Subject: Deburring robot to go with our blast units

Hello,

We sell dry-ice blast units, and our customers now deburr small moulded and machined parts by hand. We need a benchtop three-axis robot on its own stand. It should carry the blast nozzle, tilt it, and turn the part under the jet. We expect to take 300 a year, at a middle price.

The working travel is 400 x 400 mm in plan and 100 mm in height, at 600 mm/s in plan and 200 mm/s vertically. The nozzle tilts 45 degrees each side of plumb at 90 degrees/s. The part turns through 360 degrees at 180 degrees/s. Parts weigh up to 1 kg, are up to 100 mm across and sit on mandrels with a 10 mm shank. Operators also lay waiting parts round the one in work, up to 100 N in all. Positions should repeat within 0.1 mm.

Our hose ends in a G1/4 swivel nut with a 60 degree cone and brings air at 6 bar. Hose and jet together load the nozzle with up to 10 N. The air around it is cold and full of fine burrs, and the jet builds up static.

The robot works in a ventilated booth that keeps people out while it runs. The stand may take 950 x 850 mm of floor. Moving parts may pass over its edges by up to 200 mm. Total height is at most 1,300 mm. The blast hose doesn't count in these sizes. Robot and stand together should stay under 85 kg.

Supply is 230 V through a standard IEC C14 inlet, 350 W at most. One emergency stop must cut the drives and the blast. When it is pressed, or the power fails, the nozzle must not sink more than 1 mm.

Regards,
Product management, blast units

## Design

**What each axis has to push**

Masses are estimates. The moving table, fixture, part and a full tray come to 6 + 6 + 1 + 10 = 23 kg. The travelling head weighs 8.0 kg, of which 4.5 kg rises and falls.

| Axis | Need | Available at speed | Source |
|---|---|---|---|
| Y, table | 23 kg x 2 m/s² + 10 N friction + 7 N jet at 45 degrees = 63 N | 65 N | 1.9 N m stepper, belt at 60 mm a turn |
| X, head | 8.0 kg x 3 m/s² + 10 N hose + 5 N friction = 39 N | 55 N | 1.2 N m stepper, same belt |
| Z, slide | 4.5 kg x (9.8 + 2) m/s² + 10 N = 63 N | 150 N | 0.6 N m stepper, 10 mm lead |
| A, part | (10 N weight + 10 N jet) x 50 mm = 1.0 N m | 1.8 N m | 1.2 N m stepper, 3:1 belt |
| B, tilt | 10 N at the hose end, 185 mm from the pivot = 1.85 N m | 5 N m | 1.9 N m stepper, 10:1 gearbox |

**Move the table, not the bridge**

| Choice | Taken | Alternative, and why it loses |
|---|---|---|
| Plan motion | Table runs in Y under a fixed bridge | A travelling bridge needs a guide and drive on both sides, and the head's inertia acts about 500 mm above those guides |
| X and Y drive | Toothed belt, 600 rpm at 600 mm/s | A 10 mm lead screw must turn at 3,600 rpm, where a stepper has little torque left |
| Z drive | Ball screw | The same belt needs 54 N x 9.55 mm = 0.52 N m of a 0.6 N m motor just to hold; the screw needs about 0.09 N m |
| Tilt drive | Planetary gearbox | Direct drive leaves nothing: 1.85 N m needed, 1.9 N m holding |

The price of a moving table is overhang, which the brief allows.

**Travel sets the lengths**

Each linear axis has 2 mm of overtravel at each end before its rubber buffer. The base is therefore 106 carriage + 404 stroke + 30 buffers = 540 mm long. The beam is 72 + 404 + 14 = 490 mm. X and Y each have a slotted optical home switch at one end that trips 1.5 mm before the buffer, so it is a limit switch there too.

**Base, bridge and guides**

The Y bed is a channel screwed between two bulkheads, with two 15 mm rails 60 mm apart. If all 100 N lay in one corner of the tray, 220 mm aside and 257 mm along, the worst of the four blocks would see 100 / 4 + 100 x 220 / (2 x 60) + 100 x 257 / (2 x 64) = 409 N. Table, fixture and part add about 100 N; a 15 mm block is rated above 4 kN.

The columns stand against the base's sides. Two dowels in each set the bridge square and plumb; screws into T-slots only clamp. The beam is open in front for two 12 mm rails and closed behind for motor and cables. The head's weight and the hose load, taken at the tilt axis 182 mm ahead of the blocks, give 89 N x 182 mm = 16.2 N m. Over rails 56 mm apart that is 289 N a row, about 145 N a block. Tilt motor, its brake and gearbox hang to the left and add 24.5 N x 202 mm / (2 x 35 mm) = 71 N across a block. A 12 mm block is rated above 2 kN.

**A slide that must not fall**

A ball screw runs back under load, so the Z motor has a spring-applied 0.5 N m brake. It holds 0.5 x 2π / 0.01 = 314 N against 54 N. The tilt motor has a brake of the same kind. A pair of angular contact bearings fixes the screw at the top, and a 608 floats at the bottom.

**Jet, tilt and turning part**

The gearbox's own bearings carry the split nozzle clamp. A stop pin in a curved slot bounds the swing. The barrel's shoulder rests on the clamp and sets the tip's height. Its 5 mm bore leads through a 60 degree cone into a tube of 4 mm bore, so the pellets meet no step.

The workpiece clamp has a slim nose, 22 mm thick and bevelled at its end, that takes the mandrel 70 mm ahead of the clamp's flange. The spindle runs in two 6004 bearings 60 mm apart. With 20 N acting 30 mm ahead of the nose, the front one carries 20 x 214 / 60 = 71 N. A lip seal faces the jet, and a stainless hood covers motor and belt.

**Pieces for 300 a year**

The long sections repeat in every machine, so dies pay. Plates change from place to place and are milled. Sheet needs no tooling.

| Pieces | Material | Process and what it asks |
|---|---|---|
| Side profiles, nose, Y bed, columns, beam, Z housing | 6063-T6 | Extruded; rail seats milled in one set-up |
| Bulkheads, carriages, table, fixture plates, tilt parts | 6061-T6 | Milled, mostly from two sides |
| Cartridge | 6061-T6 | Turned; both bearing seats in one bore |
| Decks, beam and head covers, motor cap, floor pan | 5052-H32 | Laser, some bent |
| Rear panel | Galvanised DX51D | Laser |
| Tray, hood, Y cover strip, stand top, cradle, hook | 304 | Laser; bent, or rolled and welded |
| Spindle, workpiece clamp, nozzle barrel, tie bars | 303 | Turned |
| Stand top frame | 304 | Sawn tube, welded, passivated |
| Stand legs and stretchers | S235 | Sawn tube, welded, powder-coated |

Bought: motors, gearbox, rails, ball screw, belts, bearings, cable chains, supplies, drivers, safety relay, button box and pendant.

**Power, stop and cables**

A 36 V supply feeds the five drivers and a 24 V supply the control. The emergency stop opens a safety relay, which drops the 36 V supply's mains contactor, the brakes' feed and the blast trigger. Earth wires reach supplies, panels and decks; an antistatic hose and a bond to the stand lead static away.

Head cables climb the right column, cross inside the beam and enter a chain on top. The fixture's cable uses a 23 mm wide chain lying on its side in the 24 mm between deck and table. The four two-pole plugs on the board's front edge each belong to a different series, so they can't be swapped.

**Order of building**

1. Weld the stand and screw on its top.
2. Build the Y axis on the bench, then close the base round it.
3. Fit decks, table, tray and fixture.
4. Fit left column, beam, right column.
5. Build the Z axis on the bench; four screws, reached from the front before its cover goes on, hold it.
6. Fit tilt unit, nozzle, controls and hose; test earth and stop circuit.

For service, the Z axis comes off whole and the fan's filter mat pulls out by hand.

**Check against the brief**

| Target | Verdict |
|---|---|
| Travel 400 x 400 x 100 mm | Met, 404 x 404 x 104 mm between the buffers |
| 600 and 200 mm/s | Force suffices by the table above, but Y has only 2 N in hand, so its ramp must stay below 2 m/s² with a full tray; to be tested |
| Tilt ±45 degrees, 90 degrees/s | Range met, as the stop pin allows just under 46 degrees each way, and the forward jet can cross 16 mm ahead of the clamp's nose, so it reaches short parts; speed to be tested |
| Turn 360 degrees, 180 degrees/s | Range met, the spindle has no stop; speed to be tested |
| Part 1 kg, 100 mm across, 10 mm shank | Met: 10 mm bore, 1.0 of 1.8 N m, and 162 mm from spindle axis to fixture foot for a radius of 50 mm |
| Tray 100 N | Guides met, about 510 N on the worst block even with the load in one corner; the tray's 1.5 mm sheet overhangs the table by 110 mm a side, so its sag there is to be tested |
| Nozzle load 10 N | Met, 1.85 of 5 N m |
| Repeat 0.1 mm | Not shown: at the tip, 148 mm from the tilt axis, it allows 2.3 arcmin, less than the play of ordinary planetary gearboxes, so a low-play one or a preload is needed; then to be tested |
| G1/4 with 60 degree cone, 6 bar | Thread and seat met; pressure to be tested |
| Cold, burrs, static | Not met against burrs, which the slots beside the Z cover let in and which also reach the uncovered tilt brake; seals, cover strip and bonding fitted, cold and static to be tested |
| Floor 950 x 850 mm | Met, 820 x 750; about 825 deep with the loops of its leads |
| Overhang 200 mm | Met, about 155 at the rear, where the fixture's cable loops behind the tray |
| Height 1,300 mm | Met, 1,172 to the nozzle's hose end with the slide up |
| Mass 85 kg | Likely by estimate, under 80 kg; to be weighed with the missing cap and brushes on |
| 230 V, C14, 350 W | Inlet met; about 36 V x 4 A + 24 V x 2.2 A = 197 W before losses, to be measured |
| Stop cuts drives and blast | Met in the circuit; the 36 V supply's stored charge takes time to fade, to be tested |
| Sink under 1 mm | Slide estimated at 0.6 mm from standstill, to be tested; at 200 mm/s downward 1 mm passes in 0.005 s, before the brake grips, so the buyer must be asked whether the limit covers a moving slide; not met at the tilt axis: its brake holds 5 N m against 1.85 N m, but at 45 degrees the hose can use up the other 0.4 mm in about 0.006 s, before the brake grips |
| 300 a year | Processes suit it |
| Middle price | Not shown; pieces, bought parts and labour have to be costed |

Trade-offs I accept, except where something must change:

- The nozzle hangs 60 mm left of the head's middle, so its field runs from 260 mm left to 140 mm right of the tray's middle.
- At 45 degrees the tip stays at least 70 mm above the spindle's axis, about 100 mm along the jet. With the tip forward, the jet crosses that axis at least 86 mm ahead of the clamp's flange and would miss short parts held there. Small parts are the job, so the clamp's slim nose holds them 70 mm further forward: the jet can cross 86 - 70 = 16 mm ahead of it and stays clear of the hood. The opposite tilt loses 70 mm of reach, which leaves 136 - 70 = 66 mm ahead of the nose.
- With slide low and table forward the nozzle can hit the hood; only the controller prevents it, and a lost step can defeat that. This stays open: a stop, or a switch that cuts the drives in that zone, has to be worked out.
- Table, fixture and part reflect over 20 times the Y rotor's inertia, so ramps must be gentle. There are no encoders to catch a lost step, so the controller must check its count at the home switches between parts, or the motors must get encoders.
- The slots beside the Z cover are open to dust. Brush strips must close them to the burrs, and the slide's arms, which fill 26 of each slot's 30 mm, must thin to a neck there, or the bristles have no room to bend. How thin the neck can be and still hold the nozzle within 0.1 mm, and where the strips are fixed, has to be worked out.
- Hands come between tray and columns in teaching, when the booth doesn't keep them out. A tray 480 mm wide would pass with 5 mm a side and trap fingers, so it is 490 - 2 x 25 = 440 mm wide, which leaves the finger gap of ISO 13854 but less room for parts.
- Without a brake, the hose could swing the unpowered nozzle: 1.85 N m / 10 = 0.19 N m against a motor detent of about 0.07 N m. The tilt motor therefore has a spring-applied one like Z's, 0.5 N m x 10 = 5 N m against 1.85 N m, which makes the overhanging drive 25 mm longer and 0.23 kg heavier. It hangs uncovered among the burrs, while Z's sits under the motor cap. Burrs between its faces can keep it from holding or from letting go, so it needs a closed cap.
- The slide's 0.6 mm leaves only 0.4 mm for the gearbox's play and the moment before the tilt brake grips. At 45 degrees the tip lies 148 x sin 45° = 105 mm aside of the pivot, so 0.4 mm is 0.0038 rad. The hose's 1.85 N m turns motor and nozzle, about 0.01 kg m² at the tilt axis, that far in √(2 x 0.0038 x 0.01 / 1.85) = 0.006 s, sooner than such a brake grips. The drivers must hold until it has, after a stop and when the mains fail; how the 36 V supply can carry them that long has to be worked out and then tested. Neither drivers nor brake can take up the gearbox's play, so its share of the 0.4 mm is to be tested too.

**Burrs, tip and hood: what the model still lacks**

The model that follows has neither the brush strips with their necked arms, nor a cap over the tilt brake, nor a supply that is sure to hold the drivers until that brake grips, nor a low-play or preloaded tilt gearbox, nor a stop or switch that keeps the nozzle off the hood. All five hold up its release.

design.py (build123d, millimetres) builds the pieces and their assembly, and ends with product, the parts list, where each made piece names the folder of its shop programs. Its other words: bodies: what moves as one, the first standing still; joins: how the copies of a body hold; joints: a tree, each at 0 in the pose drawn; stops: copies that meet at the end of a range; loops: pins that close a linkage; couples: gears, screws, belts and cables; cables: drawn only; order: each copy with the way it comes from, and how far; show: about six seconds of the product at work; carries: the load of its use; yearly: how many are made in a year; spec: the ratings, loads, sizes and flows of such a product; drives: what moves each axis; tools: tool points with their payload. Part 1 of 6:

FILE: design.py
"""Benchtop gantry robot, 400 x 400 x 100, with a tilting blast nozzle and a rotary fixture, on its stand."""

import functools
import math

from build123d import *


# ---- Stand; origin in the middle of its top
BENCH = 350  # height of the stand
STAND_W, STAND_D, STAND_X, STAND_Y = 820, 750, -42, -146
TOP_T, TOP_INSET = 1.5, 35
FRAME_W, FRAME_H, FRAME_WALL = 60, 30, 1.5
LEG, LEG_WALL, LEG_L, LEG_PLATE_T = 40, 2, 282, 8
LEG_X, LEG_Y = STAND_W / 2 - 32, STAND_D / 2 - LEG / 2
LEG_TOP = -TOP_T - FRAME_H - LEG_PLATE_T
LEG_END = LEG_TOP - LEG_L - LEG_PLATE_T
STRETCHER, STRETCHER_Z, SLEEVE_D = 30, -270, 14
TOP_SCREWS = [(x, y) for x in (-320, -20, 20, 320) for y in (-328, 328)] + [(x, y) for x in (-362, 362) for y in (-290, 0, 290)]
HOSE_PORT = (-250, 295)  # where the blast unit's line comes up through the top

# ---- Base; origin on its underside, in the plane of the columns' front faces
FOOT_D, FOOT_H, BASE_W, BASE_H = 30, 25, 490, 125
BASE_FRONT, BASE_REAR = -400, 140
BASE_L, BASE_MID = BASE_REAR - BASE_FRONT, (BASE_FRONT + BASE_REAR) / 2
SIDE_W, LEDGE, LEDGE_T = 30, 12, 5
SIDE_SLOTS = (23, 109)  # 8 mm T-slots
SLOT_LIP, PORT_IN, SIDE_PORTS = 2.5, 19, (18, 107)
SIDE_CABLE, CABLE_WAY, HEAD_WAY, LEAD_WAY = (50, 66), 22, 18, 8.2  # holes for cables
FOOT_X, FOOT_YS = (BASE_W - FOOT_D) / 2, (BASE_FRONT + 35, BASE_REAR - 35)
LEDGE_X = BASE_W / 2 - SIDE_W - LEDGE / 2
LEDGE_YS = [BASE_MID + k * 165 for k in (-1.5, -0.5, 0.5, 1.5)]
BULKHEAD_T, CHEEK_T, DECK_T, PAN_T, PANEL_T = 10, 3, 1.5, 4, 1.5
NOSE_W = BASE_W - 2 * CHEEK_T
NOSE_Y, PANEL_Y = BASE_FRONT - BULKHEAD_T, BASE_REAR + BULKHEAD_T
NOSE_FACE, NOSE_WALL = -53, 2.5
NOSE_LINE = [(-14, BASE_H), (-66, 71), (-66, 59), (NOSE_FACE, 45), (NOSE_FACE, 0)]
NOSE_PORTS = [(-12, 117), (-58, 63), (-10, 6)]
CHEEK_SCREWS = [(BULKHEAD_T / 2, z) for z in (39, 93)]
BULKHEAD_SCREWS = [(s * (BASE_W / 2 - PORT_IN), z) for s in (-1, 1) for z in SIDE_PORTS]
SWITCH_AT, SWITCH_CUT, PENDANT_SOCKET_AT = (163, 26), (28.5, 22), (-178, 20)
DE9_SHELL, DE9_PITCH, DB25_SHELL, DB25_PITCH, DSUB_H, DSUB_PLAY, DSUB_HOLE = 19.3, 25, 41.3, 47, 10.7, 0.5, 3.2  # D-sub rear shells E and B, IEC 60807-3
# Board and drivers lie across the opening under the right deck
PANEL_SCREWS = [(x, z) for x in (-210, -20, 210) for z in (8, 117)]
INLET_AT, INLET_CUT, INLET_PITCH = (-168, 62), (27.5, 47.5), 40  # IEC C14
FAN_AT, FAN_PITCH, IO_SOCKET_AT = (-90, 62), 50, (125, 85)
FILTER_W, FILTER_T, FILTER_SINK, MAT_T = 64, 4, 2.5, 4  # the fan blows in through the mat
ROUND_SOCKETS = [(x, 42) for x in (80, 125, 170)]  # GX16: fixture, blast unit, button box
ROUND_PINS = (8, 2, 9)  # no plug fits another's socket
MOTOR_SUPPLY_AT, LOGIC_SUPPLY_AT = (-135, -20), (-140, -190)
DIN_RAIL_AT, DIN_RAIL_L = (-135, -305), 100  # in the opening under the left deck
CONTACTOR_AT, RELAY_AT = ((DIN_RAIL_AT[0] + x, DIN_RAIL_AT[1]) for x in (-14, 24))
BAY_X = 137
BOARD_AT = (BAY_X, -272)
PAN_EARTH, PANEL_EARTH, NOSE_EARTH, DECK_EARTH, BED_EARTH, BULKHEAD_EARTH = (-180, 122), (-130, 28), (130, -32), (135, 100), (-30, 10), (-30, 40)
EARTH_BAR_AT, EARTH_BAR_W, EARTH_BAR_H = (-114, 99), 10, 8
EARTH_BAR_HOLES, EARTH_WAYS = [(-36, 0), (36, 0)], [7 * (k - 3.5) for k in range(8)]
MOTOR_SUPPLY_HOLES = [(x, y) for x in (-25, 25) for y in (-75, 75)]
LOGIC_SUPPLY_HOLES = [(0, -27.5), (0, 27.5)]
DIN_RAIL_HOLES = [(s * (DIN_RAIL_L / 2 - 6), 0) for s in (-1, 1)]
DRIVERS = [(BAY_X, 36 * k - 162) for k in range(5)]  # Y, A, X, Z, B
DRIVER_HOLES = [(0, -56), (0, 56)]
BOARD_W, BOARD_D, BOARD_T, BOARD_UP = 170, 130, 1.6, 10
BOARD_HOLES = [(x, y) for x in (-80, 0, 80) for y in (-60, 60)]
BOARD_PLUGS = {"supply": (-77, 38), "stop": (-77, 14), "brake": (-77, -2), "fan": (-77, -16), "blast": (-77, -36), "pendant": (-52, -57), "ready": (-37, -57), "buttons": (-22, -57), "io": (42, -55),
               **{f"step {k}": (x, 57) for k, x in enumerate((-50, -30, 18, 38, 58))}, **{f"home {k}": (78, 40 - 16 * k) for k in range(3)}, "head": (78, -12)}
HEADERS = {"JST XH": (2.5, 7), "JST PH": (2, 6), "JST VH": (3.96, 10.9), "Molex Micro-Fit": (3, 9.9)}  # pitch and height
# The four two-pole plugs along the front edge are each of another series, so no lead fits a neighbour's header
PLUG_SERIES = {**dict.fromkeys(BOARD_PLUGS, "JST XH"), "brake": "Molex Micro-Fit", "fan": "JST PH", "blast": "JST VH"}

# ---- Standard faces of motors and guides
NEMA, NEMA_PITCH, NEMA_PILOT, NEMA_FLANGE, NEMA_SHAFT, NEMA_SHAFT_L = 56.4, 47.14, 38.1, 5, 8, 21  # NEMA 23
NEMA_HOLES = [(a * NEMA_PITCH / 2, b * NEMA_PITCH / 2) for a in (-1, 1) for b in (-1, 1)]
PILOT_BORE = NEMA_PILOT + 0.1
MOTOR_LONG, MOTOR_MID, MOTOR_SHORT, BRAKE_L = 76, 56, 41, 25
RAIL_12 = dict(w=12, h=8, pitch=25, top=13, gap=3, block_w=27, block_l=34.7, along=15, across=20, deep=3.5)  # miniature rail 12
RAIL_15 = dict(w=15, h=10, pitch=40, top=16, gap=4, block_w=32, block_l=42.1, along=20, across=25, deep=4)  # miniature rail 15
RAIL_SINK, SEAT_STOCK = 4.5, 0.3
SENSOR_PITCH, SENSOR_BASE, SENSOR_SLOT, FLAG_D = 17, 3, 5, 3
OVERTRAVEL = 2  # from each end of the working travel to its buffer; a flag cuts its beam 1.5 before the buffer, so the switch is a limit too
CAP_GAP = 0.5  # bearings stand proud of their seats, so that the caps clamp the outer rings
CLIP_D, SMALL_CLIP_D, CLIP_EAR = 10, 7.3, 11  # P-clips for a bundle of 8 and for a cable of 5.5

# ---- Belt drive of X and Y; origin on the motor's flange, x toward the idler, z toward the carriage
BELT_PITCH, BELT_W, BELT_LAND, BELT_BACK = 3, 15, 0.38, 0.8  # HTD 3M
SMALL_TEETH, LARGE_TEETH = 20, 60
SMALL_R, LARGE_R = (n * BELT_PITCH / math.tau for n in (SMALL_TEETH, LARGE_TEETH))
HUB_L, RIM_T, PULLEY_FACE, PULLEY_Z = 7.5, 1.2, 16.3, 2
TOOTHED_L = PULLEY_FACE + 2 * RIM_T
BELT_Z = PULLEY_Z + HUB_L + (TOOTHED_L - BELT_W) / 2
WEB_T, CARRIAGE_Z, IDLER_FOOT_T = 6, 33, 3
Y_IDLER_END, X_IDLER_END, IDLER_SLOT, IDLER_SLACK = 14, 8, 11.5, 1  # the slot lies inward of the idler, so that the belt goes on slack
CLAMP_L, CLAMP_H, CLAMP_HEEL, CLAMP_PITCH, CLAMP_ROW, JAW_T, JAW_ROW = 16, 23, 6.3, 9, -1, 1.5, -3.3
CLAMP_BACK, CLAMP_TENON, CLAMP_POCKET, KEY_WAY = -5, 1.5, (-9, 14), 7  # the clamp's top sits in a pocket of its carriage; a key reaches the jaw's screws
BELT_SQUEEZE = 0.2  # the jaw pinches the belt, so that its teeth have no play
JAW_Y = round(SMALL_R + BELT_BACK - BELT_SQUEEZE, 2)
GROOVES, GROOVE_W, GROOVE_DEEP = 5, 2.1, 1.3
TENSION_T, TENSION_END, JACK_OFF, JACK_WALL = 10, 5.5, 7.5, 5
X_BELT_L, Y_BELT_L, A_BELT_L = 966, 1050, 333
X_SPAN, Y_SPAN = ((length - SMALL_TEETH * BELT_PITCH) / 2 for length in (X_BELT_L, Y_BELT_L))
TRAVEL = 400
STROKE = TRAVEL + 2 * OVERTRAVEL  # from buffer to buffer; 5.5 further on the X clamp would meet a pulley

# ---- Y axis and tray
BED_Z, BED_W, BED_WALL, BED_H = 98, 124, 4, 31
Y_RAIL_X, Y_RAIL_L = 30, 530
Y_SEAT = CARRIAGE_Z - RAIL_15["top"]
BED_SCREWS = [(s * Y_RAIL_X, 8) for s in (-1, 1)]
Y_IDLER = BASE_FRONT + Y_IDLER_END
Y_MOTOR = Y_IDLER + Y_SPAN
Y_CLAMP, Y_FLAG = -1, (50, -40)
Y_SENSOR = (Y_FLAG[0], BASE_MID - STROKE / 2 + Y_FLAG[1])
TAB_TOP, STRIP_W, STRIP_T, STRIP_SCREW_X = 144, 120, 2, 30
Y_BUFFERS, Y_BUFFER_L = [(s * 47, 136) for s in (-1, 1)], 15
TABLE_Y = -175  # where the tray stands on its travel
Y_CAR_W, Y_CAR_L, Y_CAR_T, RISER_W, RISER_H = 148, BASE_L - STROKE - 2 * Y_BUFFER_L, 10, 12, 8
Y_BLOCKS = [(s * Y_RAIL_X, y) for s in (-1, 1) for y in (-32, 32)]
RISER_SCREWS = [(s * (Y_CAR_W - RISER_W) / 2, y) for s in (-1, 1) for y in (-45, 0, 45)]
TABLE_W, TABLE_FRONT, TABLE_REAR, TABLE_T = 220, -160, 240, 10
TABLE_Z = BED_Z + CARRIAGE_Z + Y_CAR_T + RISER_H
TRAY_W, TRAY_L, TRAY_H, TRAY_T = BASE_W - 2 * 25, 515, 14, 1.5  # 25 to each column, so that no finger is caught

# ---- Rotary fixture; origin on the foot's top, in the upright's front face
FIXTURE_Y = 107  # behind the tray's middle
FIX_FOOT_W, FIX_FOOT_FRONT, FIX_FOOT_REAR, FIX_FOOT_T = 146, -100, 132, 12
FIX_SCREWS = [(s * 66, y) for s in (-1, 1) for y in (-88, 118)]
FIX_DOWELS = [(0, -88), (0, 118)]
JIG_HOLES = [(x, y) for x in (-45, 0, 45) for y in (-55, -20)]
UPRIGHT_W, UPRIGHT_T, UPRIGHT_H, CROWN_Z, A_Z = 114, 15, 192.5, 170.5, 162.5
UPRIGHT_SCREWS = [(s * 30, UPRIGHT_T / 2) for s in (-1, 1)]
UPRIGHT_DOWELS = [(s * 45, UPRIGHT_T / 2) for s in (-1, 1)]
TIES, TIE_D, TIE_L, TIE_TAP = [(s * 44, z) for s in (-1, 1) for z in (23.5, 106.5)], 10, 73, 13
HOOD_T, HOOD_FRONT, HOOD_REAR, HOOD_GLAND = 1, 2, 133, (46, 42)
CHUCK_D, CHUCK_T, CHUCK_Y, CHUCK_BORE = 54, 14, -24, 10
CHUCK_NOSE, CHUCK_END, MANDREL_SCREW = 22, CHUCK_T + 70, CHUCK_T + 62  # the nose holds short parts where the forward jet reaches them
CHUCK_PCD, CHUCK_PILOT = 40, 20  # four M5 on a 40 circle, 20 pilot
A_PLATE_Y, A_PLATE_T, A_PLATE_TOP = UPRIGHT_T + TIE_L, 10, 118.5
HOOD_SCREWS = [(10, 23.5), (10, 102.5), (A_PLATE_Y + A_PLATE_T / 2, 96)]
SPIGOT_D, CARTRIDGE_D, CARTRIDGE_FLANGE, CARTRIDGE_FLANGE_T, CARTRIDGE_PCD, CAP_PCD, CAP_T = 48, 54, 72, 6, 63, 48, 4
A_BEARING = (20, 42, 12)  # 6004
SEAL = (25, 35, 7)
A_SHOULDER, SPACER_L = 10, 48
INNER_SPACER, OUTER_SPACER = (A_BEARING[0] + 0.2, 25), (36, A_BEARING[1] - 0.2)
A_STACK = A_SHOULDER + 2 * A_BEARING[2] + SPACER_L
CARTRIDGE_L = A_STACK - CAP_GAP
A_PULLEY_BORE, A_PULLEY_Y, A_FLAG_Y = 12, A_PLATE_Y + PULLEY_Z + HUB_L, A_PLATE_Y + A_PLATE_T / 2
A_THREAD_END, SPINDLE_END = A_STACK + 7, 124
A_SPAN = 104.75  # centres of the 333 mm belt
A_MOTOR_Z = A_Z - A_SPAN

# ---- Columns and beam; origin at the beam's mid height, in the columns' front plane
BEAM_Z = 602  # above the base's underside
COLUMN_W, COLUMN_D, COLUMN_LOW, COLUMN_CAP_T = 28, 100, -3, 3
COLUMN_WALL, COLUMN_SKIN, COLUMN_END = JACK_WALL, 4, 4
BEAM_H, BEAM_FRONT, BEAM_FLANGE, BEAM_BACK, WEB_BACK = 106, 2, 4, 3, 43
COLUMN_TOP = BEAM_Z + BEAM_H / 2 - COLUMN_CAP_T
COLUMN_SCREWS = [(y, z) for y in (11.5, COLUMN_D - 11.5) for z in SIDE_SLOTS]
COLUMN_DOWELS = [(y, 7) for y, _ in COLUMN_SCREWS[::2]]  # they set the bridge square and plumb on the base
COLUMN_BOSSES = [(COLUMN_W / 2 + 1, y) for y in (23.5, COLUMN_D - 23.5)]
BEAM_SCREWS = [(y, s * 44) for y in (42, 90) for s in (-1, 1)]
BEAM_DOWELS = [(35, s * 30) for s in (-1, 1)]
BEAM_CABLE, BEAM_EXIT = (62, -37.5), (-228, 62)  # cable ways
X_RAIL_Z, X_RAIL_L = 28, 486
X_FACE = WEB_BACK - CARRIAGE_Z
X_SEAT = X_FACE + RAIL_12["top"]
X_IDLER = -BASE_W / 2 + X_IDLER_END
IDLER_POCKET = (12, 36, 12)  # in the left column, for the idler's rim
X_MOTOR = X_IDLER + X_SPAN
X_SENSOR = (-STROKE / 2, 43.5)
HATCH_W, HATCH_H = 80, 92
HATCH_SCREWS = [(x, s * 41) for x in (BASE_W / 2 - HATCH_W + 6, BASE_W / 2 - 22) for s in (-1, 1)]
X_COVER_H, X_COVER_T, X_SPACER_T = 82, 3, 6
X_COVER_SCREWS = [(s * (BASE_W / 2 + 17), z) for s in (-1, 1) for z in (-16, 16)]
X_BUFFERS, X_BUFFER_L = [(6, -8), (6, 8)], 7
HEAD_X = -19.5  # where the head stands on its travel
X_CAR_L, X_CAR_T, X_CAR_H, HORN_IN, HORN_Y = BASE_W - STROKE - 2 * X_BUFFER_L, 13, 93, 42.5, -26
X_BLOCKS = [(x, s * X_RAIL_Z) for s in (-1, 1) for x in (-17.5, 17.5)]
X_CLAMP, X_FLAG = -10.5, (0, X_SENSOR[1])
HORN_SCREWS = [(x, s * 47.5) for x in (-13, 13) for s in (-1, 1)]
HORN_DOWELS = [(0, s * 47.5) for s in (-1, 1)]

# ---- Head; origin on the ball screw's axis, at the housing's lower end
HEAD_W, HEAD_L, HEAD_DROP, HEAD_WALL = 90, 304, 130, 4
Z_SEAT, HEAD_BACK, HEAD_LIP = 38, 46, -4
Z_COVER_W, Z_COVER_Y, SKIN_T, CAP_LOW, CAP_FRONT, CHAIN_BOX_REAR = 76, -34.5, 1.5, 218, -48, 92.5
Z_END_T = 10
Z_COVER_SCREWS = [(-23, -Z_END_T / 2), (23, -Z_END_T / 2), (0, 186.5)]
Z_END_SCREWS = [(x, (Z_SEAT + HEAD_BACK) / 2) for x in (-38, -13, 13, 38)]
CAP_SCREWS, CAP_POST = [(x, (Z_SEAT + HEAD_BACK) / 2) for x in (-36, 36)], (0, -32)
TAIL_COVER_SCREWS, Z_END_TAPS = [(s * 23, -16) for s in (-1, 1)], [(y, -Z_END_T / 2) for y in (6, 34)]
SADDLES, SADDLE_HOLES = [(12, 252), (12, 277)], [(0, -5), (0, 5)]
Z_RAIL_X, Z_RAIL_L, Z_RAIL_MID = 25, 180, 91
Z_FLOOR, Z_SEAT_OUT, RIB_Y, RIB_IN, RIB_PLAY = Z_SEAT + 0.5, 38.5, Z_SEAT - 1.5, 6, 0.02
RIB_OUT = Z_RAIL_X - RAIL_12["w"] / 2  # the ribs' milled flanks locate both rails, the bearing block and the motor plate
Z_END_DOWELS = [(s * 25.5, (Z_SEAT + HEAD_BACK) / 2) for s in (-1, 1)]
Z_BLOCK_Z, Z_BLOCK_T, Z_MOTOR_Z, Z_PLATE_T, RETAINER_T, RETAINER_PCD = 182, 17, 237, 10, 3, 34
Z_PLATE_W, Z_PLATE_FRONT, GUARD_LOW, GUARD_DEEP, CAP_POST_L = 79, -36, 201, 38, 70
Z_BEARING, Z_TAIL_BEARING = (10, 26, 8), (8, 22, 7)  # 7000 and 608
Z_STACK_TOP = Z_BLOCK_Z + Z_BLOCK_T + CAP_GAP
Z_SHOULDER = Z_STACK_TOP - 2 * Z_BEARING[2]
Z_BLOCK_SCREWS = [(s * 30, Z_BLOCK_Z + 9) for s in (-1, 1)]
Z_PLATE_SCREWS = [(s * 33, Z_MOTOR_Z - Z_PLATE_T / 2) for s in (-1, 1)]
SCREW_D, SCREW_LEAD, NUT_D, NUT_FLANGE, NUT_FLAT, NUT_T, NUT_L, NUT_PCD, NUT_SINK = 12, 10, 24, 40, 30, 10, 40, 32, 14.5
HEAD_CABLE, HEAD_CLIP = (29, 262), (-30, Z_MOTOR_Z - Z_PLATE_T / 2)
BOX_POSTS, BOX_WAY = [(10, 232), (10, 276)], (-28, 240)  # the chain's cables come in from behind, clear of the hose's swing
TERMINAL_AT, TERMINAL_W, TERMINAL_FOOT, TERMINAL_HOLES = (-10, 262), 24, 4, [(0, -31), (0, 31)]  # on the housing's back, under the chain box
Z_PADS, Z_PAD_T = [(s * 26, 21) for s in (-1, 1)], 4

# ---- Slide and tilt unit; origin on the screw's axis, under the slide
SLIDE_Z, Z_TRAVEL = 89, 100  # where the slide stands on its travel
Z_STROKE = Z_TRAVEL + 2 * OVERTRAVEL
Z_CAR_W, Z_CAR_T, SLIDE_H, SLIDE_W, SLIDE_FRONT, TOOL_PLATE_T = 79, 8.5, 64, 98, -38, 10
Z_CAR_H = Z_BLOCK_Z - Z_STROKE - 2 * Z_PAD_T
Z_FACE = Z_SEAT - RAIL_12["top"]
Z_BLOCKS = [(s * Z_RAIL_X, Z_CAR_H / 2 + z) for s in (-1, 1) for z in (-17.5, 17.5)]
BRIDGE_SCREWS = [(s * 26.5, Z_CAR_H / 2 + z) for s in (-1, 1) for z in (-17.5, 17.5)]
Z_FLAG, SLIDE_CLIP = (0, 55), (-55, 40)
Z_SENSOR_Z = Z_PAD_T + Z_STROKE + Z_FLAG[1]
TOOL_SCREWS = [(s * 44, z) for s in (-1, 1) for z in (18, 54)]
ARM_X, ARM_T, B_Y, B_Z = -109, 12, -100, SLIDE_H / 2
ARM_SCREWS, ARM_DOWEL = [(ARM_X + ARM_T / 2, z) for z in (12, 52)], [(ARM_X + ARM_T / 2, B_Z)]
GEARBOX, GEARBOX_PCD, GEARBOX_PILOT, GEARBOX_SHAFT, GEARBOX_SHAFT_L, KEY = 60, 70, 50, 14, 35, 5  # planetary frame 60
GEARBOX_FRONT, GEARBOX_BODY, GEARBOX_REAR, GEARBOX_RATIO = 12, 52, 23, 10
GEARBOX_L = GEARBOX_FRONT + GEARBOX_BODY + GEARBOX_REAR
B_POSE, B_SWING, STOP_R, STOP_D, EAR_D, GRIP_BACK = 6.5, 45, 19, 8, 16, 29  # the stop lies behind the hub
HUB_GAP, HUB_D, HUB_ROUND, NOZZLE_OUT, GRIP_W, GRIP_H, GRIP_CAP_T, GRIP_GAP = 2, 32, 14, 49, 36, 40, 11, 1
HUB_LENGTH = NOZZLE_OUT - ARM_T - HUB_GAP - GRIP_GAP
GRIP_SCREWS = [(a * 12.5, b * 13) for a in (-1, 1) for b in (-1, 1)]
B_SENSOR_X, SHELF_T, SHELF_SCREWS = ARM_T + HUB_GAP + HUB_ROUND / 2, 3, [(ARM_T / 2, y) for y in (-10, 10)]
B_FLAG_D, B_SENSOR_H = 6, 5  # the flag passes 1 over the inductive switch
NECK_D = 12  # in the clamp; the shoulder above it rests on the clamp and sets the tip's height
BARREL_D, BARREL_BORE, BARREL_LOW, BARREL_TOP, G_QUARTER, G_PITCH, G_L = 14, 5, -36, 127, 13.16, 1.337, 12  # G1/4 inlet
CONE_D, CONE_SLOPE = 10, math.tan(math.radians(30))  # 60 degree seat for the hose end, ISO 8434-6
TUBE_D, TUBE_WALL, TUBE_SEAT, TUBE_CONE, NOZZLE_TIP, FITTING_L = 6, 1, 12, 60, -148, 70

# ---- Cable chains; each link turns 30 degrees, with a degree of play. fixed, moving: the links in each straight run
LINK_TURN = 30
X_CHAIN = dict(pitch=25, h=20, w=40, inside=30, fixed=11, moving=5)  # 15 x 30 inside
Y_CHAIN = dict(pitch=20, h=15, w=23, inside=15, fixed=7, moving=5)  # 10 x 15 inside; it lies on its side between the right deck and the table
CHAIN_RISE, Y_CHAIN_RISE = (size["pitch"] / math.sin(math.radians(LINK_TURN / 2)) for size in (X_CHAIN, Y_CHAIN))
CHAIN_Y, CHAIN_BEND_X = 42, 100
CHAIN_SEAT = (HEAD_L - HEAD_DROP - BEAM_H / 2 - CHAIN_RISE) / 2
CHAIN_START, CHAIN_END = (CHAIN_BEND_X - X_CHAIN[run] * X_CHAIN["pitch"] for run in ("fixed", "moving"))
TONGUE_HOLES = [(27, y) for y in (-9, 9)]
Y_CHAIN_SEAT, Y_TONGUE_T, Y_TONGUE_HOLES = (TABLE_Z - BASE_H) / 2, 3, [(0, 19), (0, 28)]
Y_CHAIN_END = (98, 60)  # under the table
Y_CHAIN_START = (Y_CHAIN_END[0] + Y_CHAIN_RISE, TABLE_Y + Y_CHAIN_END[1] + (Y_CHAIN["fixed"] - Y_CHAIN["moving"]) * Y_CHAIN["pitch"])
TABLE_CLIP, DECK_CLIP = (Y_CHAIN_END[0], 225), (Y_CHAIN_START[0], 125)

# ---- Button box and pendant, on the right column; origin on its outer face
BOX_W, BOX_H, BOX_LID, BOX_BASE, BOX_WALL = 75, 200, 33, 32, 3
BOX_X, BOX_BACK, BOX_Z, BUTTON_PITCH = 4 + BOX_W / 2, 80, 527, 41
BOX_SCREWS = [(0, -70), (0, 70)]
LID_SCREWS = [(a * 30, b * 92.5) for a in (-1, 1) for b in (-1, 1)]
CRADLE_T, CRADLE_W, CRADLE_LIP = 1.5, 81, 20
CRADLE_SCREWS = [(60, z) for z in (-80, -20, 80)]
HOOK_Y, HOOK_Z, HOOK_W, HOOK_T, HOOK_H, HOOK_OUT, HOOK_TIP = 47, 324, 18, 3, 60, 48, 18
HOOK_SCREWS = [(0, z) for z in (28, 52)]
PENDANT_OUT, PENDANT_TURN, PENDANT_W, PENDANT_H, PENDANT_T, PENDANT_LOOP = 33, 15, 95, 225, 12, 20

# ---- Screw holes by thread: clearance, counterbore, pitch
CLEAR = {3: 3.4, 4: 4.5, 5: 5.5, 6: 6.6, 8: 9}
SINK_D = {3: 6.2, 4: 8, 5: 9.5, 6: 11}
PITCH = {3: 0.5, 4: 0.7, 5: 0.8, 6: 1, 8: 1.25}
LEAD_IN, PRESS = 0.5, 0.02  # a pin is pressed into a hole reamed PRESS under its size
CUT = Mode.SUBTRACT
WAYS = {"+X": (1, 0, 0), "-X": (-1, 0, 0), "+Y": (0, 1, 0), "-Y": (0, -1, 0), "+Z": (0, 0, 1), "-Z": (0, 0, -1)}
ON_FACE = (Align.CENTER, Align.CENTER, Align.MIN)
IN_FACE = (Align.CENTER, Align.CENTER, Align.MAX)


# ================================================================ Features

def on(way, level, spots=((0, 0),)):
    """Places on the face that looks toward way; a spot gives the other two coordinates in the order x, y, z."""
    k = "XYZ".index(way[1])
    return [Location(Plane((*s[:k], level, *s[k:]), x_dir=(1, 0, 0) if k else (0, 1, 0), z_dir=WAYS[way])) for s in spots]


def facing(origin, x, z):
    return Location(Plane(origin, x_dir=WAYS[x], z_dir=WAYS[z]))


def shifted(spots, *origins):
    return [(a + u, b + v) for a, b in origins for u, v in spots]


def across(spots):
    """Turned a quarter, from x toward y."""
    return [(-v, u) for u, v in spots]


def bolt_circle(d, count=4, first=45):
    return [(d / 2 * math.cos(a), d / 2 * math.sin(a)) for a in (math.radians(first + 360 * k / count) for k in range(count))]


def rail_holes(size, length):
    count = round(length / size["pitch"])
    return [(k - (count - 1) / 2) * size["pitch"] for k in range(count)]


def block_holes(size, blocks, lengthwise):
    """Screw holes of rail blocks that run along the first (0) or second (1) coordinate."""
    a, b = (size["across"], size["along"]) if lengthwise else (size["along"], size["across"])
    return shifted([(i * a / 2, j * b / 2) for i in (-1, 1) for j in (-1, 1)], *blocks)


def sensor_holes(at, lengthwise):
    return shifted([(0, s * SENSOR_PITCH / 2) if lengthwise else (s * SENSOR_PITCH / 2, 0) for s in (-1, 1)], at)


def outline(points, radius=0):
    """A face through corners (u, v), or (u, v, radius) where one is rounded otherwise than the rest."""
    edges, ends = [], []
    for before, corner, after in zip(points[-1:] + points[:-1], points, points[1:] + points[:1]):
        p, r = Vector(corner[:2]), corner[2] if len(corner) > 2 else radius
        a, b = (Vector(before[:2]) - p).normalized(), (Vector(after[:2]) - p).normalized()
        half = math.radians(a.get_angle(b)) / 2
        ends.append((p + a * (r / math.tan(half)), p + b * (r / math.tan(half))))
        if r:
            edges.append(Edge.make_three_point_arc(ends[-1][0], p + (a + b).normalized() * (r / math.sin(half) - r), ends[-1][1]))
    edges += [Edge.make_line(p[1], q[0]) for p, q in zip(ends, ends[1:] + ends[:1]) if (p[1] - q[0]).length > 1e-6]
    face = Face(Wire.combine(edges)[0])
    return face if face.normal_at().Z > 0 else -face


def oblong(u0, u1, v0, v1, radius=0):
    return outline([(u0, v0), (u1, v0), (u1, v1), (u0, v1)], radius)


def both_sides(half):
    """The corners of a symmetric outline from those of its right half."""
    return half + [(-p[0], *p[1:]) for p in reversed(half)]


def prism(face, axis, start, end, mode=Mode.ADD):
    """Extrudes a sketch along X, Y or Z; it is drawn in the other two coordinates."""
    plane = {"X": Plane.YZ.offset(start), "Y": Plane.XZ.offset(-start), "Z": Plane.XY.offset(start)}[axis]
    extrude(plane * face, end - start, dir=WAYS["+" + axis], mode=mode)


def block(x0, x1, y0, y1, z0, z1, mode=Mode.ADD):
    with Locations(((x0 + x1) / 2, (y0 + y1) / 2, (z0 + z1) / 2)):
        Box(abs(x1 - x0), abs(y1 - y0), abs(z1 - z0), mode=mode)


def boss(places, d, height):
    with Locations(*places):
        Cylinder(d / 2, height, align=ON_FACE)


def drill(places, d, depth):
    """Plain, reamed or tapped holes; threads stand at their major diameter."""
    with Locations(*places):
        Cylinder(d / 2, depth, align=IN_FACE, mode=CUT)


def counterbore(places, thread, depth, sink):
    drill(places, CLEAR[thread], depth)
    drill(places, SINK_D[thread], sink)


def seat(places, d, depth):
    """A bore that fits, with its lead-in."""
    drill(places, d, depth)
    with Locations(*places):
        Cone(d / 2, d / 2 + LEAD_IN, LEAD_IN, align=IN_FACE, mode=CUT)


def slots(places, length, width, depth, turn=0):
    for place in places:
        extrude(place * Rot(0, 0, turn) * oblong(-length / 2, length / 2, -width / 2, width / 2, width / 2), -depth, mode=CUT)


def dowel_seats(way, level, spots, d, depth, turn):
    """A hole for one dowel and a slot, in line with it, for the other."""
    drill(on(way, level, spots[1:]), d, depth)
    slots(on(way, level, spots[:1]), d + 2, d, depth, turn)


def turned(profile):
    """Revolves corners (diameter, z) about Z."""
    revolve(Plane.XZ * outline([(p[0] / 2, *p[1:]) for p in profile]), Axis.Z)


def hexagon(flats, z0, z1, mode=Mode.ADD):
    prism(outline(bolt_circle(flats / math.cos(math.pi / 6), 6, 0)), "Z", z0, z1, mode)


def flange(root, out, up, width, height, t):
    """A square bend, inside radius t, and its leg. root: the middle of the line where the sheet's outer face leaves the flat."""
    plane = Plane(root, x_dir=out, z_dir=Vector(out).cross(Vector(up)))
    section = outline([(0, 0), (2 * t, 0, 2 * t), (2 * t, height), (t, height), (t, t, t), (0, t)])
    extrude(plane * section, width / 2, both=True)


def disc(d, u=0, v=0):
    return Pos(u, v) * Face(Wire.make_circle(d / 2))


def ring(bore, outside, length):
    with BuildPart() as part:
        Cylinder(outside / 2, length, align=ON_FACE)
        drill(on("+Z", length), bore, length)
    return part.part


def flat_piece(face, t, *holes):
    """A laser-cut blank on z = 0; holes: (diameter, spots)."""
    with BuildPart() as part:
        prism(face, "Z", 0, t)
        for d, spots in holes:
            drill(on("+Z", t, spots), d, t)
    return part.part


def box_tube(w, h, wall, length):
    """Stock tube along X, with the mill's corner radii."""
    with BuildPart() as part:
        prism(oblong(-w / 2, w / 2, -h / 2, h / 2, 1.5 * wall), "X", -length / 2, length / 2)
        prism(oblong(wall - w / 2, w / 2 - wall, wall - h / 2, h / 2 - wall, wall / 2), "X", -length / 2, length / 2, CUT)
    return part.part


# ================================================================ Stand

def frame_rail(length, holes, sleeves=()):
    """A mitred side of the top frame; its outer edge lies toward +y."""
    with BuildPart() as part:
        add(box_tube(FRAME_W, FRAME_H, FRAME_WALL, length))
        prism(outline(both_sides([(length / 2 - FRAME_W, -FRAME_W / 2), (length / 2, FRAME_W / 2)])), "Z", -FRAME_H, FRAME_H, Mode.INTERSECT)
        for d, depth, spots in holes:
            drill(on("+Z", FRAME_H / 2, spots), d, depth)
        if sleeves:
            drill(on("-Z", -FRAME_H / 2, sleeves), SLEEVE_D + 0.2, FRAME_WALL)
    return part.part


def make_long_rail():
    mid = (STAND_D - FRAME_W) / 2
    screws = [(x, y - mid) for x, y in TOP_SCREWS if y > mid - FRAME_W / 2]
    bolts = [(s * LEG_X, LEG_Y - mid) for s in (-1, 1)]
    return frame_rail(STAND_W, [(3.3, FRAME_WALL, screws), (CLEAR[8], FRAME_WALL, bolts)], bolts)


def make_end_rail():
    mid = (STAND_W - FRAME_W) / 2
    return frame_rail(STAND_D, [(3.3, FRAME_WALL, [(y, x - mid) for x, y in TOP_SCREWS if x > mid - FRAME_W / 2])])


def make_crush_sleeve():
    return ring(CLEAR[8], SLEEVE_D, FRAME_H - FRAME_WALL)  # takes the corner bolt's load inside the rail


def make_bearer():
    return box_tube(FRAME_H, FRAME_H, FRAME_WALL, STAND_D - 2 * FRAME_W)  # lies under the robot's feet


def make_leg():
    return box_tube(LEG, LEG, LEG_WALL, LEG_L)


def make_leg_plate():
    return flat_piece(oblong(-LEG / 2, LEG / 2, -LEG / 2, LEG / 2, 3), LEG_PLATE_T, (8, [(0, 0)]))


def make_long_stretcher():
    return box_tube(STRETCHER, STRETCHER, FRAME_WALL, 2 * LEG_X - LEG)


def make_end_stretcher():
    return box_tube(STRETCHER, STRETCHER, FRAME_WALL, 2 * LEG_Y - LEG)


def make_stand_top():
    w, d = STAND_W / 2 - TOP_INSET, STAND_D / 2 - TOP_INSET
    return flat_piece(oblong(-w, w, -d, d, 2), TOP_T, (CLEAR[4], TOP_SCREWS), (21.5, [HOSE_PORT]))


# ================================================================ Base

def side_section():
    """The right side's extrusion; u = 0 on its outer face."""
    def t_slot(z):
        half = [(0, -4.1), (-SLOT_LIP, -4.1), (-SLOT_LIP, -8.25), (-8.5, -8.25)]
        return [(u, z + v) for u, v in half] + [(u, z - v) for u, v in reversed(half)]
    inner, tip, deck = -SIDE_W, -SIDE_W - LEDGE, BASE_H - DECK_T
    top_slot = [(-14.5, BASE_H), (-14.5, BASE_H - 2.5), (-12.5, BASE_H - 2.5), (-12.5, BASE_H - 8), (-21.5, BASE_H - 8), (-21.5, BASE_H - 2.5), (-19.5, BASE_H - 2.5), (-19.5, BASE_H)]
    skin = outline([(0, 0, 2), *t_slot(SIDE_SLOTS[0]), *t_slot(SIDE_SLOTS[1]), (0, BASE_H, 2), *top_slot, (inner, BASE_H), (inner, deck), (tip, deck), (tip, deck - LEDGE_T), (inner, deck - LEDGE_T, 1),
                    (inner, PAN_T + LEDGE_T, 1), (tip, PAN_T + LEDGE_T), (tip, PAN_T), (inner, PAN_T), (inner, 0)], 0)
    void = outline([(-3, 34.5), (-3, 97.5), (-11.5, 97.5), (-11.5, 101.5), (inner + 3, 101.5), (inner + 3, 23.5), (-11.5, 23.5), (-11.5, 34.5)], 1.5)
    return skin - void - [disc(5, -PORT_IN, z) for z in SIDE_PORTS]


def side_profile(side):
    """The left one (side -1) is the same extrusion, turned round."""
    with BuildPart() as part:
        prism(side_section(), "Y", -BASE_L / 2, BASE_L / 2)
        for way, end in (("-Y", -BASE_L / 2), ("+Y", BASE_L / 2)):
            drill(on(way, end, [(-PORT_IN, z) for z in SIDE_PORTS]), 6, 18)
        ledge = [(LEDGE_X - BASE_W / 2, y - BASE_MID) for y in LEDGE_YS]
        drill(on("+Z", BASE_H - DECK_T, ledge), 3, LEDGE_T)
        drill(on("-Z", PAN_T, ledge), 3, LEDGE_T)
        drill(on("-Z", 0, [(FOOT_X - BASE_W / 2, y - BASE_MID) for y in FOOT_YS]), 6, 12.5)
        drill(on("+X", 0, [(side * (y - BASE_MID), z) for y, z in COLUMN_DOWELS]), 6 - PRESS, 10)
        if side > 0:
            drill(on("+X", 0, [(SIDE_CABLE[0] - BASE_MID, SIDE_CABLE[1])]), CABLE_WAY, SIDE_W)
    return part.part


def make_right_side():
    return side_profile(1)


def make_left_side():
    return side_profile(-1)


def make_bulkhead():
    """Closes each end of the base; its tab is the end of the Y axis. y = 0 on its inner face."""
    outer = lambda spots: on("-Y", -BULKHEAD_T, spots)
    with BuildPart() as part:
        prism(outline(both_sides([(NOSE_W / 2, 0), (NOSE_W / 2, BASE_H), (BED_W / 2, BASE_H, 5.5), (BED_W / 2, TAB_TOP)])), "Y", -BULKHEAD_T, 0)
        for s in (-1, 1):
            prism(oblong(s * 45, s * 200, 17, 105, 10), "Y", -BULKHEAD_T, 0, CUT)  # windows for cables and air
            drill(on("+X" if s > 0 else "-X", s * NOSE_W / 2, [(y - BULKHEAD_T, z) for y, z in CHEEK_SCREWS]), 4, 11)
        counterbore(outer(BULKHEAD_SCREWS), 6, BULKHEAD_T, 6.2)
        counterbore(outer(shifted(BED_SCREWS, (0, BED_Z))), 5, BULKHEAD_T, 5.2)
        counterbore(outer([(JACK_OFF, BED_Z - TENSION_T / 2)]), 4, BULKHEAD_T, BULKHEAD_T - JACK_WALL)
        drill(outer(Y_BUFFERS), CLEAR[4], BULKHEAD_T)
        drill(outer([(-x, z) for x, z in PANEL_SCREWS] + [BULKHEAD_EARTH]), 4, BULKHEAD_T)
        drill(on("+Z", TAB_TOP, [(s * STRIP_SCREW_X, -BULKHEAD_T / 2) for s in (-1, 1)]), 3, 9)
    return part.part


def nose_section():
    """The sloped front; u = 0 on the bulkhead."""
    w = NOSE_WALL
    inside = [(0, w), (-5, w), (-5, 11, 3), (-15, 11, 3), (-15, w), (NOSE_FACE + w, w, 1.5), (NOSE_FACE + w, 46, 4), (-60, 56.2), (-53, 58, 3), (-53, 68, 3), (-63, 70.5, 1),
              (-20, 115.2), (-15, 112, 3), (-7, 112, 3), (-7, BASE_H - w), (0, BASE_H - w)]
    return outline([(0, BASE_H), *[(*p, 5) for p in NOSE_LINE], (0, 0), *inside]) - [disc(3.3, *p) for p in NOSE_PORTS]


def dsub_shell(width, high, radius, play=0):
    """The D, wide side up, with its flanks at 10 degrees."""
    high, radius = high + 2 * play, radius + play
    corner = width / 2 + play + radius * (1 / math.tan(math.radians(40)) - 1)
    return outline(both_sides([(corner - high * math.tan(math.radians(10)), -high / 2), (corner, high / 2)]), radius)


def dsub_cut(way, level, at, width, pitch, depth):
    extrude(on(way, level, [at])[0] * dsub_shell(width, DSUB_H, 3, DSUB_PLAY), -depth, mode=CUT)
    drill(on(way, level, shifted([(-pitch / 2, 0), (pitch / 2, 0)], at)), DSUB_HOLE, depth)


def make_nose():
    (x, z), (w, h) = SWITCH_AT, SWITCH_CUT
    with BuildPart() as part:
        prism(nose_section(), "X", -NOSE_W / 2, NOSE_W / 2)
        for way, end in (("-X", -NOSE_W / 2), ("+X", NOSE_W / 2)):
            drill(on(way, end, NOSE_PORTS), 4, 12)
        prism(oblong(x - w / 2, x + w / 2, z - h / 2, z + h / 2, 2), "Y", NOSE_FACE, NOSE_FACE + NOSE_WALL, CUT)
        dsub_cut("-Y", NOSE_FACE, PENDANT_SOCKET_AT, DE9_SHELL, DE9_PITCH, NOSE_WALL)
        drill(on("-Z", 0, [NOSE_EARTH]), CLEAR[4], NOSE_WALL)
    return part.part


def make_nose_cap():
    face = outline([(BULKHEAD_T, BASE_H), *[(*p, 5) for p in NOSE_LINE], (BULKHEAD_T, 0)])
    return flat_piece(face, CHEEK_T, (CLEAR[4], NOSE_PORTS + CHEEK_SCREWS))


DECK_IN, DECK_OUT = BED_W / 2 + 0.3, BASE_W / 2 - SIDE_W - 0.3
DECK_SCREWS = [(x, y) for x in (BED_W / 2 + LEDGE / 2, LEDGE_X) for y in LEDGE_YS]
DECK_BOLTS = shifted(Y_TONGUE_HOLES, Y_CHAIN_START) + shifted([DECK_CLIP], (CLIP_EAR, 0))


def deck(side, *holes):
    mirrored = lambda spots: [(side * x, y) for x, y in spots]
    face = oblong(side * DECK_IN, side * DECK_OUT, BASE_FRONT + 0.3, BASE_REAR - 0.3, 1)
    return flat_piece(face, DECK_T, (CLEAR[3] + 0.2, mirrored(DECK_SCREWS)), (CLEAR[4], mirrored([DECK_EARTH])), *holes)


def make_left_deck():
    return deck(-1)


def make_right_deck():
    return deck(1, (CLEAR[3], DECK_BOLTS))


PAN_SCREWS = [(s * LEDGE_X, y) for s in (-1, 1) for y in LEDGE_YS]
DRIVER_SCREWS, BOARD_POSTS = shifted(across(DRIVER_HOLES), *DRIVERS), shifted(across(BOARD_HOLES), BOARD_AT)


def make_floor_pan():
    """Bare aluminium: it takes the heat of supplies and drivers, the main earth stud and the earth bar."""
    with BuildPart() as part:
        add(flat_piece(oblong(-DECK_OUT, DECK_OUT, BASE_FRONT + 0.3, BASE_REAR - 0.3, 2), PAN_T, (CLEAR[3] + 0.2, PAN_SCREWS),
                       (4, DRIVER_SCREWS + shifted(DIN_RAIL_HOLES, DIN_RAIL_AT) + shifted(EARTH_BAR_HOLES, EARTH_BAR_AT)),
                       (CLEAR[4], shifted(MOTOR_SUPPLY_HOLES, MOTOR_SUPPLY_AT) + [PAN_EARTH]), (CLEAR[3], shifted(LOGIC_SUPPLY_HOLES, LOGIC_SUPPLY_AT)), (3, BOARD_POSTS)))
        slots(on("+Z", PAN_T, shifted([(12 * k, v) for k in range(-4, 5) for v in (-40, 40)], BOARD_AT)), 50, 4, PAN_T, 90)  # the filtered air leaves here, and keeps dust from coming in
    return part.part


FAN_HOLES = bolt_circle(FAN_PITCH * math.sqrt(2))
INLET_HOLES = [(s * INLET_PITCH / 2, 0) for s in (-1, 1)]


def make_rear_panel():
    (x, z), (w, h) = INLET_AT, INLET_CUT
    with BuildPart() as part:
        add(flat_piece(oblong(-BASE_W / 2, BASE_W / 2, 0, BASE_H, 2), PANEL_T, (CLEAR[4], PANEL_SCREWS + shifted(FAN_HOLES, FAN_AT) + [PANEL_EARTH]), (16.2, ROUND_SOCKETS),
                       (CLEAR[3], shifted(INLET_HOLES, INLET_AT))))
        prism(oblong(x - w / 2, x + w / 2, z - h / 2, z + h / 2, 2), "Z", 0, PANEL_T, CUT)
        dsub_cut("+Z", PANEL_T, IO_SOCKET_AT, DB25_SHELL, DB25_PITCH, PANEL_T)
        for k in range(-3, 4):
            slots(on("+Z", PANEL_T, shifted([(0, 7 * k)], FAN_AT)), 2 * round(math.sqrt(28**2 - (7 * k) ** 2)), 4, PANEL_T)
    return part.part


# ================================================================ Belt drives

CLAMP_SCREWS = [(s * CLAMP_PITCH / 2, CLAMP_ROW) for s in (-1, 1)]
JAW_SCREWS = [(s * CLAMP_PITCH / 2, JAW_ROW) for s in (-1, 1)]
LAND_Y = round(SMALL_R - BELT_LAND, 2)


def make_belt_clamp():
    """Hangs from a carriage at z = 0, with its top in the carriage's pocket; five grooves take the belt's teeth."""
    half = CLAMP_L / 2
    with BuildPart() as part:
        prism(outline(both_sides([(half, -CLAMP_H), (half, CLAMP_TENON - LEAD_IN), (half - LEAD_IN, CLAMP_TENON)])), "Y", CLAMP_BACK, JAW_Y)
        block(-half, half, LAND_Y, JAW_Y, -CLAMP_H, -CLAMP_HEEL, CUT)
        slots(on("+Y", LAND_Y, [((k - (GROOVES - 1) / 2) * BELT_PITCH, -CLAMP_HEEL - 10) for k in range(GROOVES)]), 20, GROOVE_W, GROOVE_DEEP, 90)
        drill(on("+Z", CLAMP_TENON, CLAMP_SCREWS), 3, 9)
        drill(on("+Y", JAW_Y, JAW_SCREWS), 3, 7.5)
    return part.part


def clamp_pocket(clamp):
    """Cuts the pocket of a belt clamp that stands at that place."""
    extrude(clamp * oblong(-CLAMP_L / 2 - 0.05, CLAMP_L / 2 + 0.05, *CLAMP_POCKET, 3.5), CLAMP_TENON, mode=CUT)


def make_belt_jaw():
    return flat_piece(oblong(-CLAMP_L / 2, CLAMP_L / 2, -CLAMP_H, 0, 1), JAW_T, (CLEAR[3], JAW_SCREWS))


def make_tension_block():
    """The idler's screw clamps it to the web; the jack screw pulls it along first."""
    with BuildPart() as part:
        block(TENSION_END - 20, TENSION_END, -7, 13, -TENSION_T, 0)
        drill(on("+Z", 0), 5, TENSION_T)
        drill(on("+X", TENSION_END, [(JACK_OFF, -TENSION_T / 2)]), 4, 20)
    return part.part


IDLER_FOOT = [(5.2, 0), (12, 0), (12, IDLER_FOOT_T - 1), (10, IDLER_FOOT_T), (5.2, IDLER_FOOT_T)]


def make_idler_foot():
    with BuildPart() as part:
        turned(IDLER_FOOT)
    return part.part


# ================================================================ Y axis

def bed_section(stock=0):
    """z = 0 on its underside; the rail seats are milled from stock."""
    wall, deck = BED_W / 2 - BED_WALL, BASE_H - DECK_T - BED_Z
    return outline(both_sides([(BED_W / 2, 0), (BED_W / 2, deck - LEDGE_T, 1), (BED_W / 2 + LEDGE, deck - LEDGE_T), (BED_W / 2 + LEDGE, deck), (BED_W / 2, deck), (BED_W / 2, BED_H), (wall, BED_H), (wall, WEB_T, 1),
                               (Y_RAIL_X + 8, WEB_T, 1), (Y_RAIL_X + 8, Y_SEAT + stock), (Y_RAIL_X - 8, Y_SEAT + stock), (Y_RAIL_X - 8, WEB_T, 1)]))


Y_RAIL_SCREWS = [(s * Y_RAIL_X, BASE_MID + y) for s in (-1, 1) for y in rail_holes(RAIL_15, Y_RAIL_L)]
Y_LEAD_HOLE = (Y_SENSOR[0], Y_SENSOR[1] - 21)

def make_y_bed():
    with BuildPart() as part:
        prism(bed_section(), "Y", BASE_FRONT, BASE_REAR)
        for way, end in (("-Y", BASE_FRONT), ("+Y", BASE_REAR)):
            drill(on(way, end, BED_SCREWS), 5, 15)
        drill(on("+Z", Y_SEAT, Y_RAIL_SCREWS), 3, 9)
        drill(on("+Z", BASE_H - DECK_T - BED_Z, [(s * DECK_SCREWS[0][0], y) for s in (-1, 1) for y in LEDGE_YS]), 3, LEDGE_T)
        drill(on("+Z", WEB_T, sensor_holes(Y_SENSOR, 1)), 3, WEB_T)
        drill(on("+Z", WEB_T, [Y_LEAD_HOLE]), LEAD_WAY, WEB_T)
        seat(on("-Z", 0, [(0, Y_MOTOR)]), PILOT_BORE, WEB_T)
        drill(on("-Z", 0, shifted(NEMA_HOLES, (0, Y_MOTOR))), 4, 10)
        drill(on("-Z", 0, [BED_EARTH]), 4, 11)
        slots(on("-Z", 0, [(0, Y_IDLER + IDLER_SLACK)]), IDLER_SLOT, CLEAR[5], WEB_T, 90)
        notch = (CLAMP_PITCH + KEY_WAY) / 2  # a key passes here to the belt jaw's screws
        block(BED_W / 2 - BED_WALL, BED_W / 2, TABLE_Y + Y_CLAMP - notch, TABLE_Y + Y_CLAMP + notch, BASE_H - BED_Z, BED_H, CUT)
    return part.part


Y_CLAMP_AT = facing((0, Y_CLAMP, 0), "-Y", "+Z")
Y_CLAMP_SCREWS = [(v, Y_CLAMP + u) for u, v in CLAMP_SCREWS]


def make_y_carriage():
    """Passes under the cover strip; its two risers carry the table."""
    top, inner = Y_CAR_T + RISER_H, Y_CAR_W / 2 - RISER_W
    with BuildPart() as part:
        prism(oblong(-Y_CAR_W / 2, Y_CAR_W / 2, -Y_CAR_L / 2, Y_CAR_L / 2, 2), "Z", 0, top)
        block(-inner, inner, -Y_CAR_L / 2, Y_CAR_L / 2, Y_CAR_T, top, CUT)
        counterbore(on("+Z", Y_CAR_T, block_holes(RAIL_15, Y_BLOCKS, 1) + Y_CLAMP_SCREWS), 3, Y_CAR_T, 3.5)
        drill(on("+Z", top, RISER_SCREWS), 5, top)
        drill(on("+Z", Y_CAR_T, [Y_FLAG]), FLAG_D - PRESS, Y_CAR_T)
        clamp_pocket(Y_CLAMP_AT)
    return part.part


STRIP_HOLES = [(s * STRIP_SCREW_X, y) for s in (-1, 1) for y in (NOSE_Y + BULKHEAD_T / 2, PANEL_Y - BULKHEAD_T / 2)]


def make_y_strip():
    return flat_piece(oblong(-STRIP_W / 2, STRIP_W / 2, NOSE_Y, PANEL_Y, 2), STRIP_T, (CLEAR[3] + 0.2, STRIP_HOLES))


def make_table():
    with BuildPart() as part:
        prism(oblong(-TABLE_W / 2, TABLE_W / 2, TABLE_FRONT, TABLE_REAR, 8), "Z", 0, TABLE_T)
        counterbore(on("+Z", TABLE_T, RISER_SCREWS), 5, TABLE_T, 5.2)
        drill(on("+Z", TABLE_T, shifted(FIX_SCREWS, (0, FIXTURE_Y))), 6, TABLE_T)
        drill(on("+Z", TABLE_T, shifted(FIX_DOWELS, (0, FIXTURE_Y))), 5 - PRESS, TABLE_T)
        drill(on("-Z", 0, shifted(Y_TONGUE_HOLES, Y_CHAIN_END) + shifted([TABLE_CLIP], (-CLIP_EAR, 0))), 3, TABLE_T)
    return part.part


def make_tray():
    t = TRAY_T
    w, l = TRAY_W / 2 - 2 * t, TRAY_L / 2 - 2 * t
    with BuildPart() as part:
        block(-w, w, -l, l, 0, t)
        for s in (-1, 1):
            flange((s * w, 0, 0), (s, 0, 0), (0, 0, 1), 2 * l - 2, TRAY_H, t)
            flange((0, s * l, 0), (0, s, 0), (0, 0, 1), 2 * w - 2, TRAY_H, t)
            block(s * (w + t), s * (w + 2 * t), -l - t + 0.2, l + t - 0.2, 2 * t + 1, TRAY_H)  # the lips close the corners to a narrow gap, which is not welded
            block(-w - t + 0.2, w + t - 0.2, s * (l + t), s * (l + 2 * t), 2 * t + 1, TRAY_H)
        drill(on("+Z", t, shifted(FIX_SCREWS, (0, FIXTURE_Y))), 7, t)
        drill(on("+Z", t, shifted(FIX_DOWELS, (0, FIXTURE_Y))), 5.5, t)
    return part.part
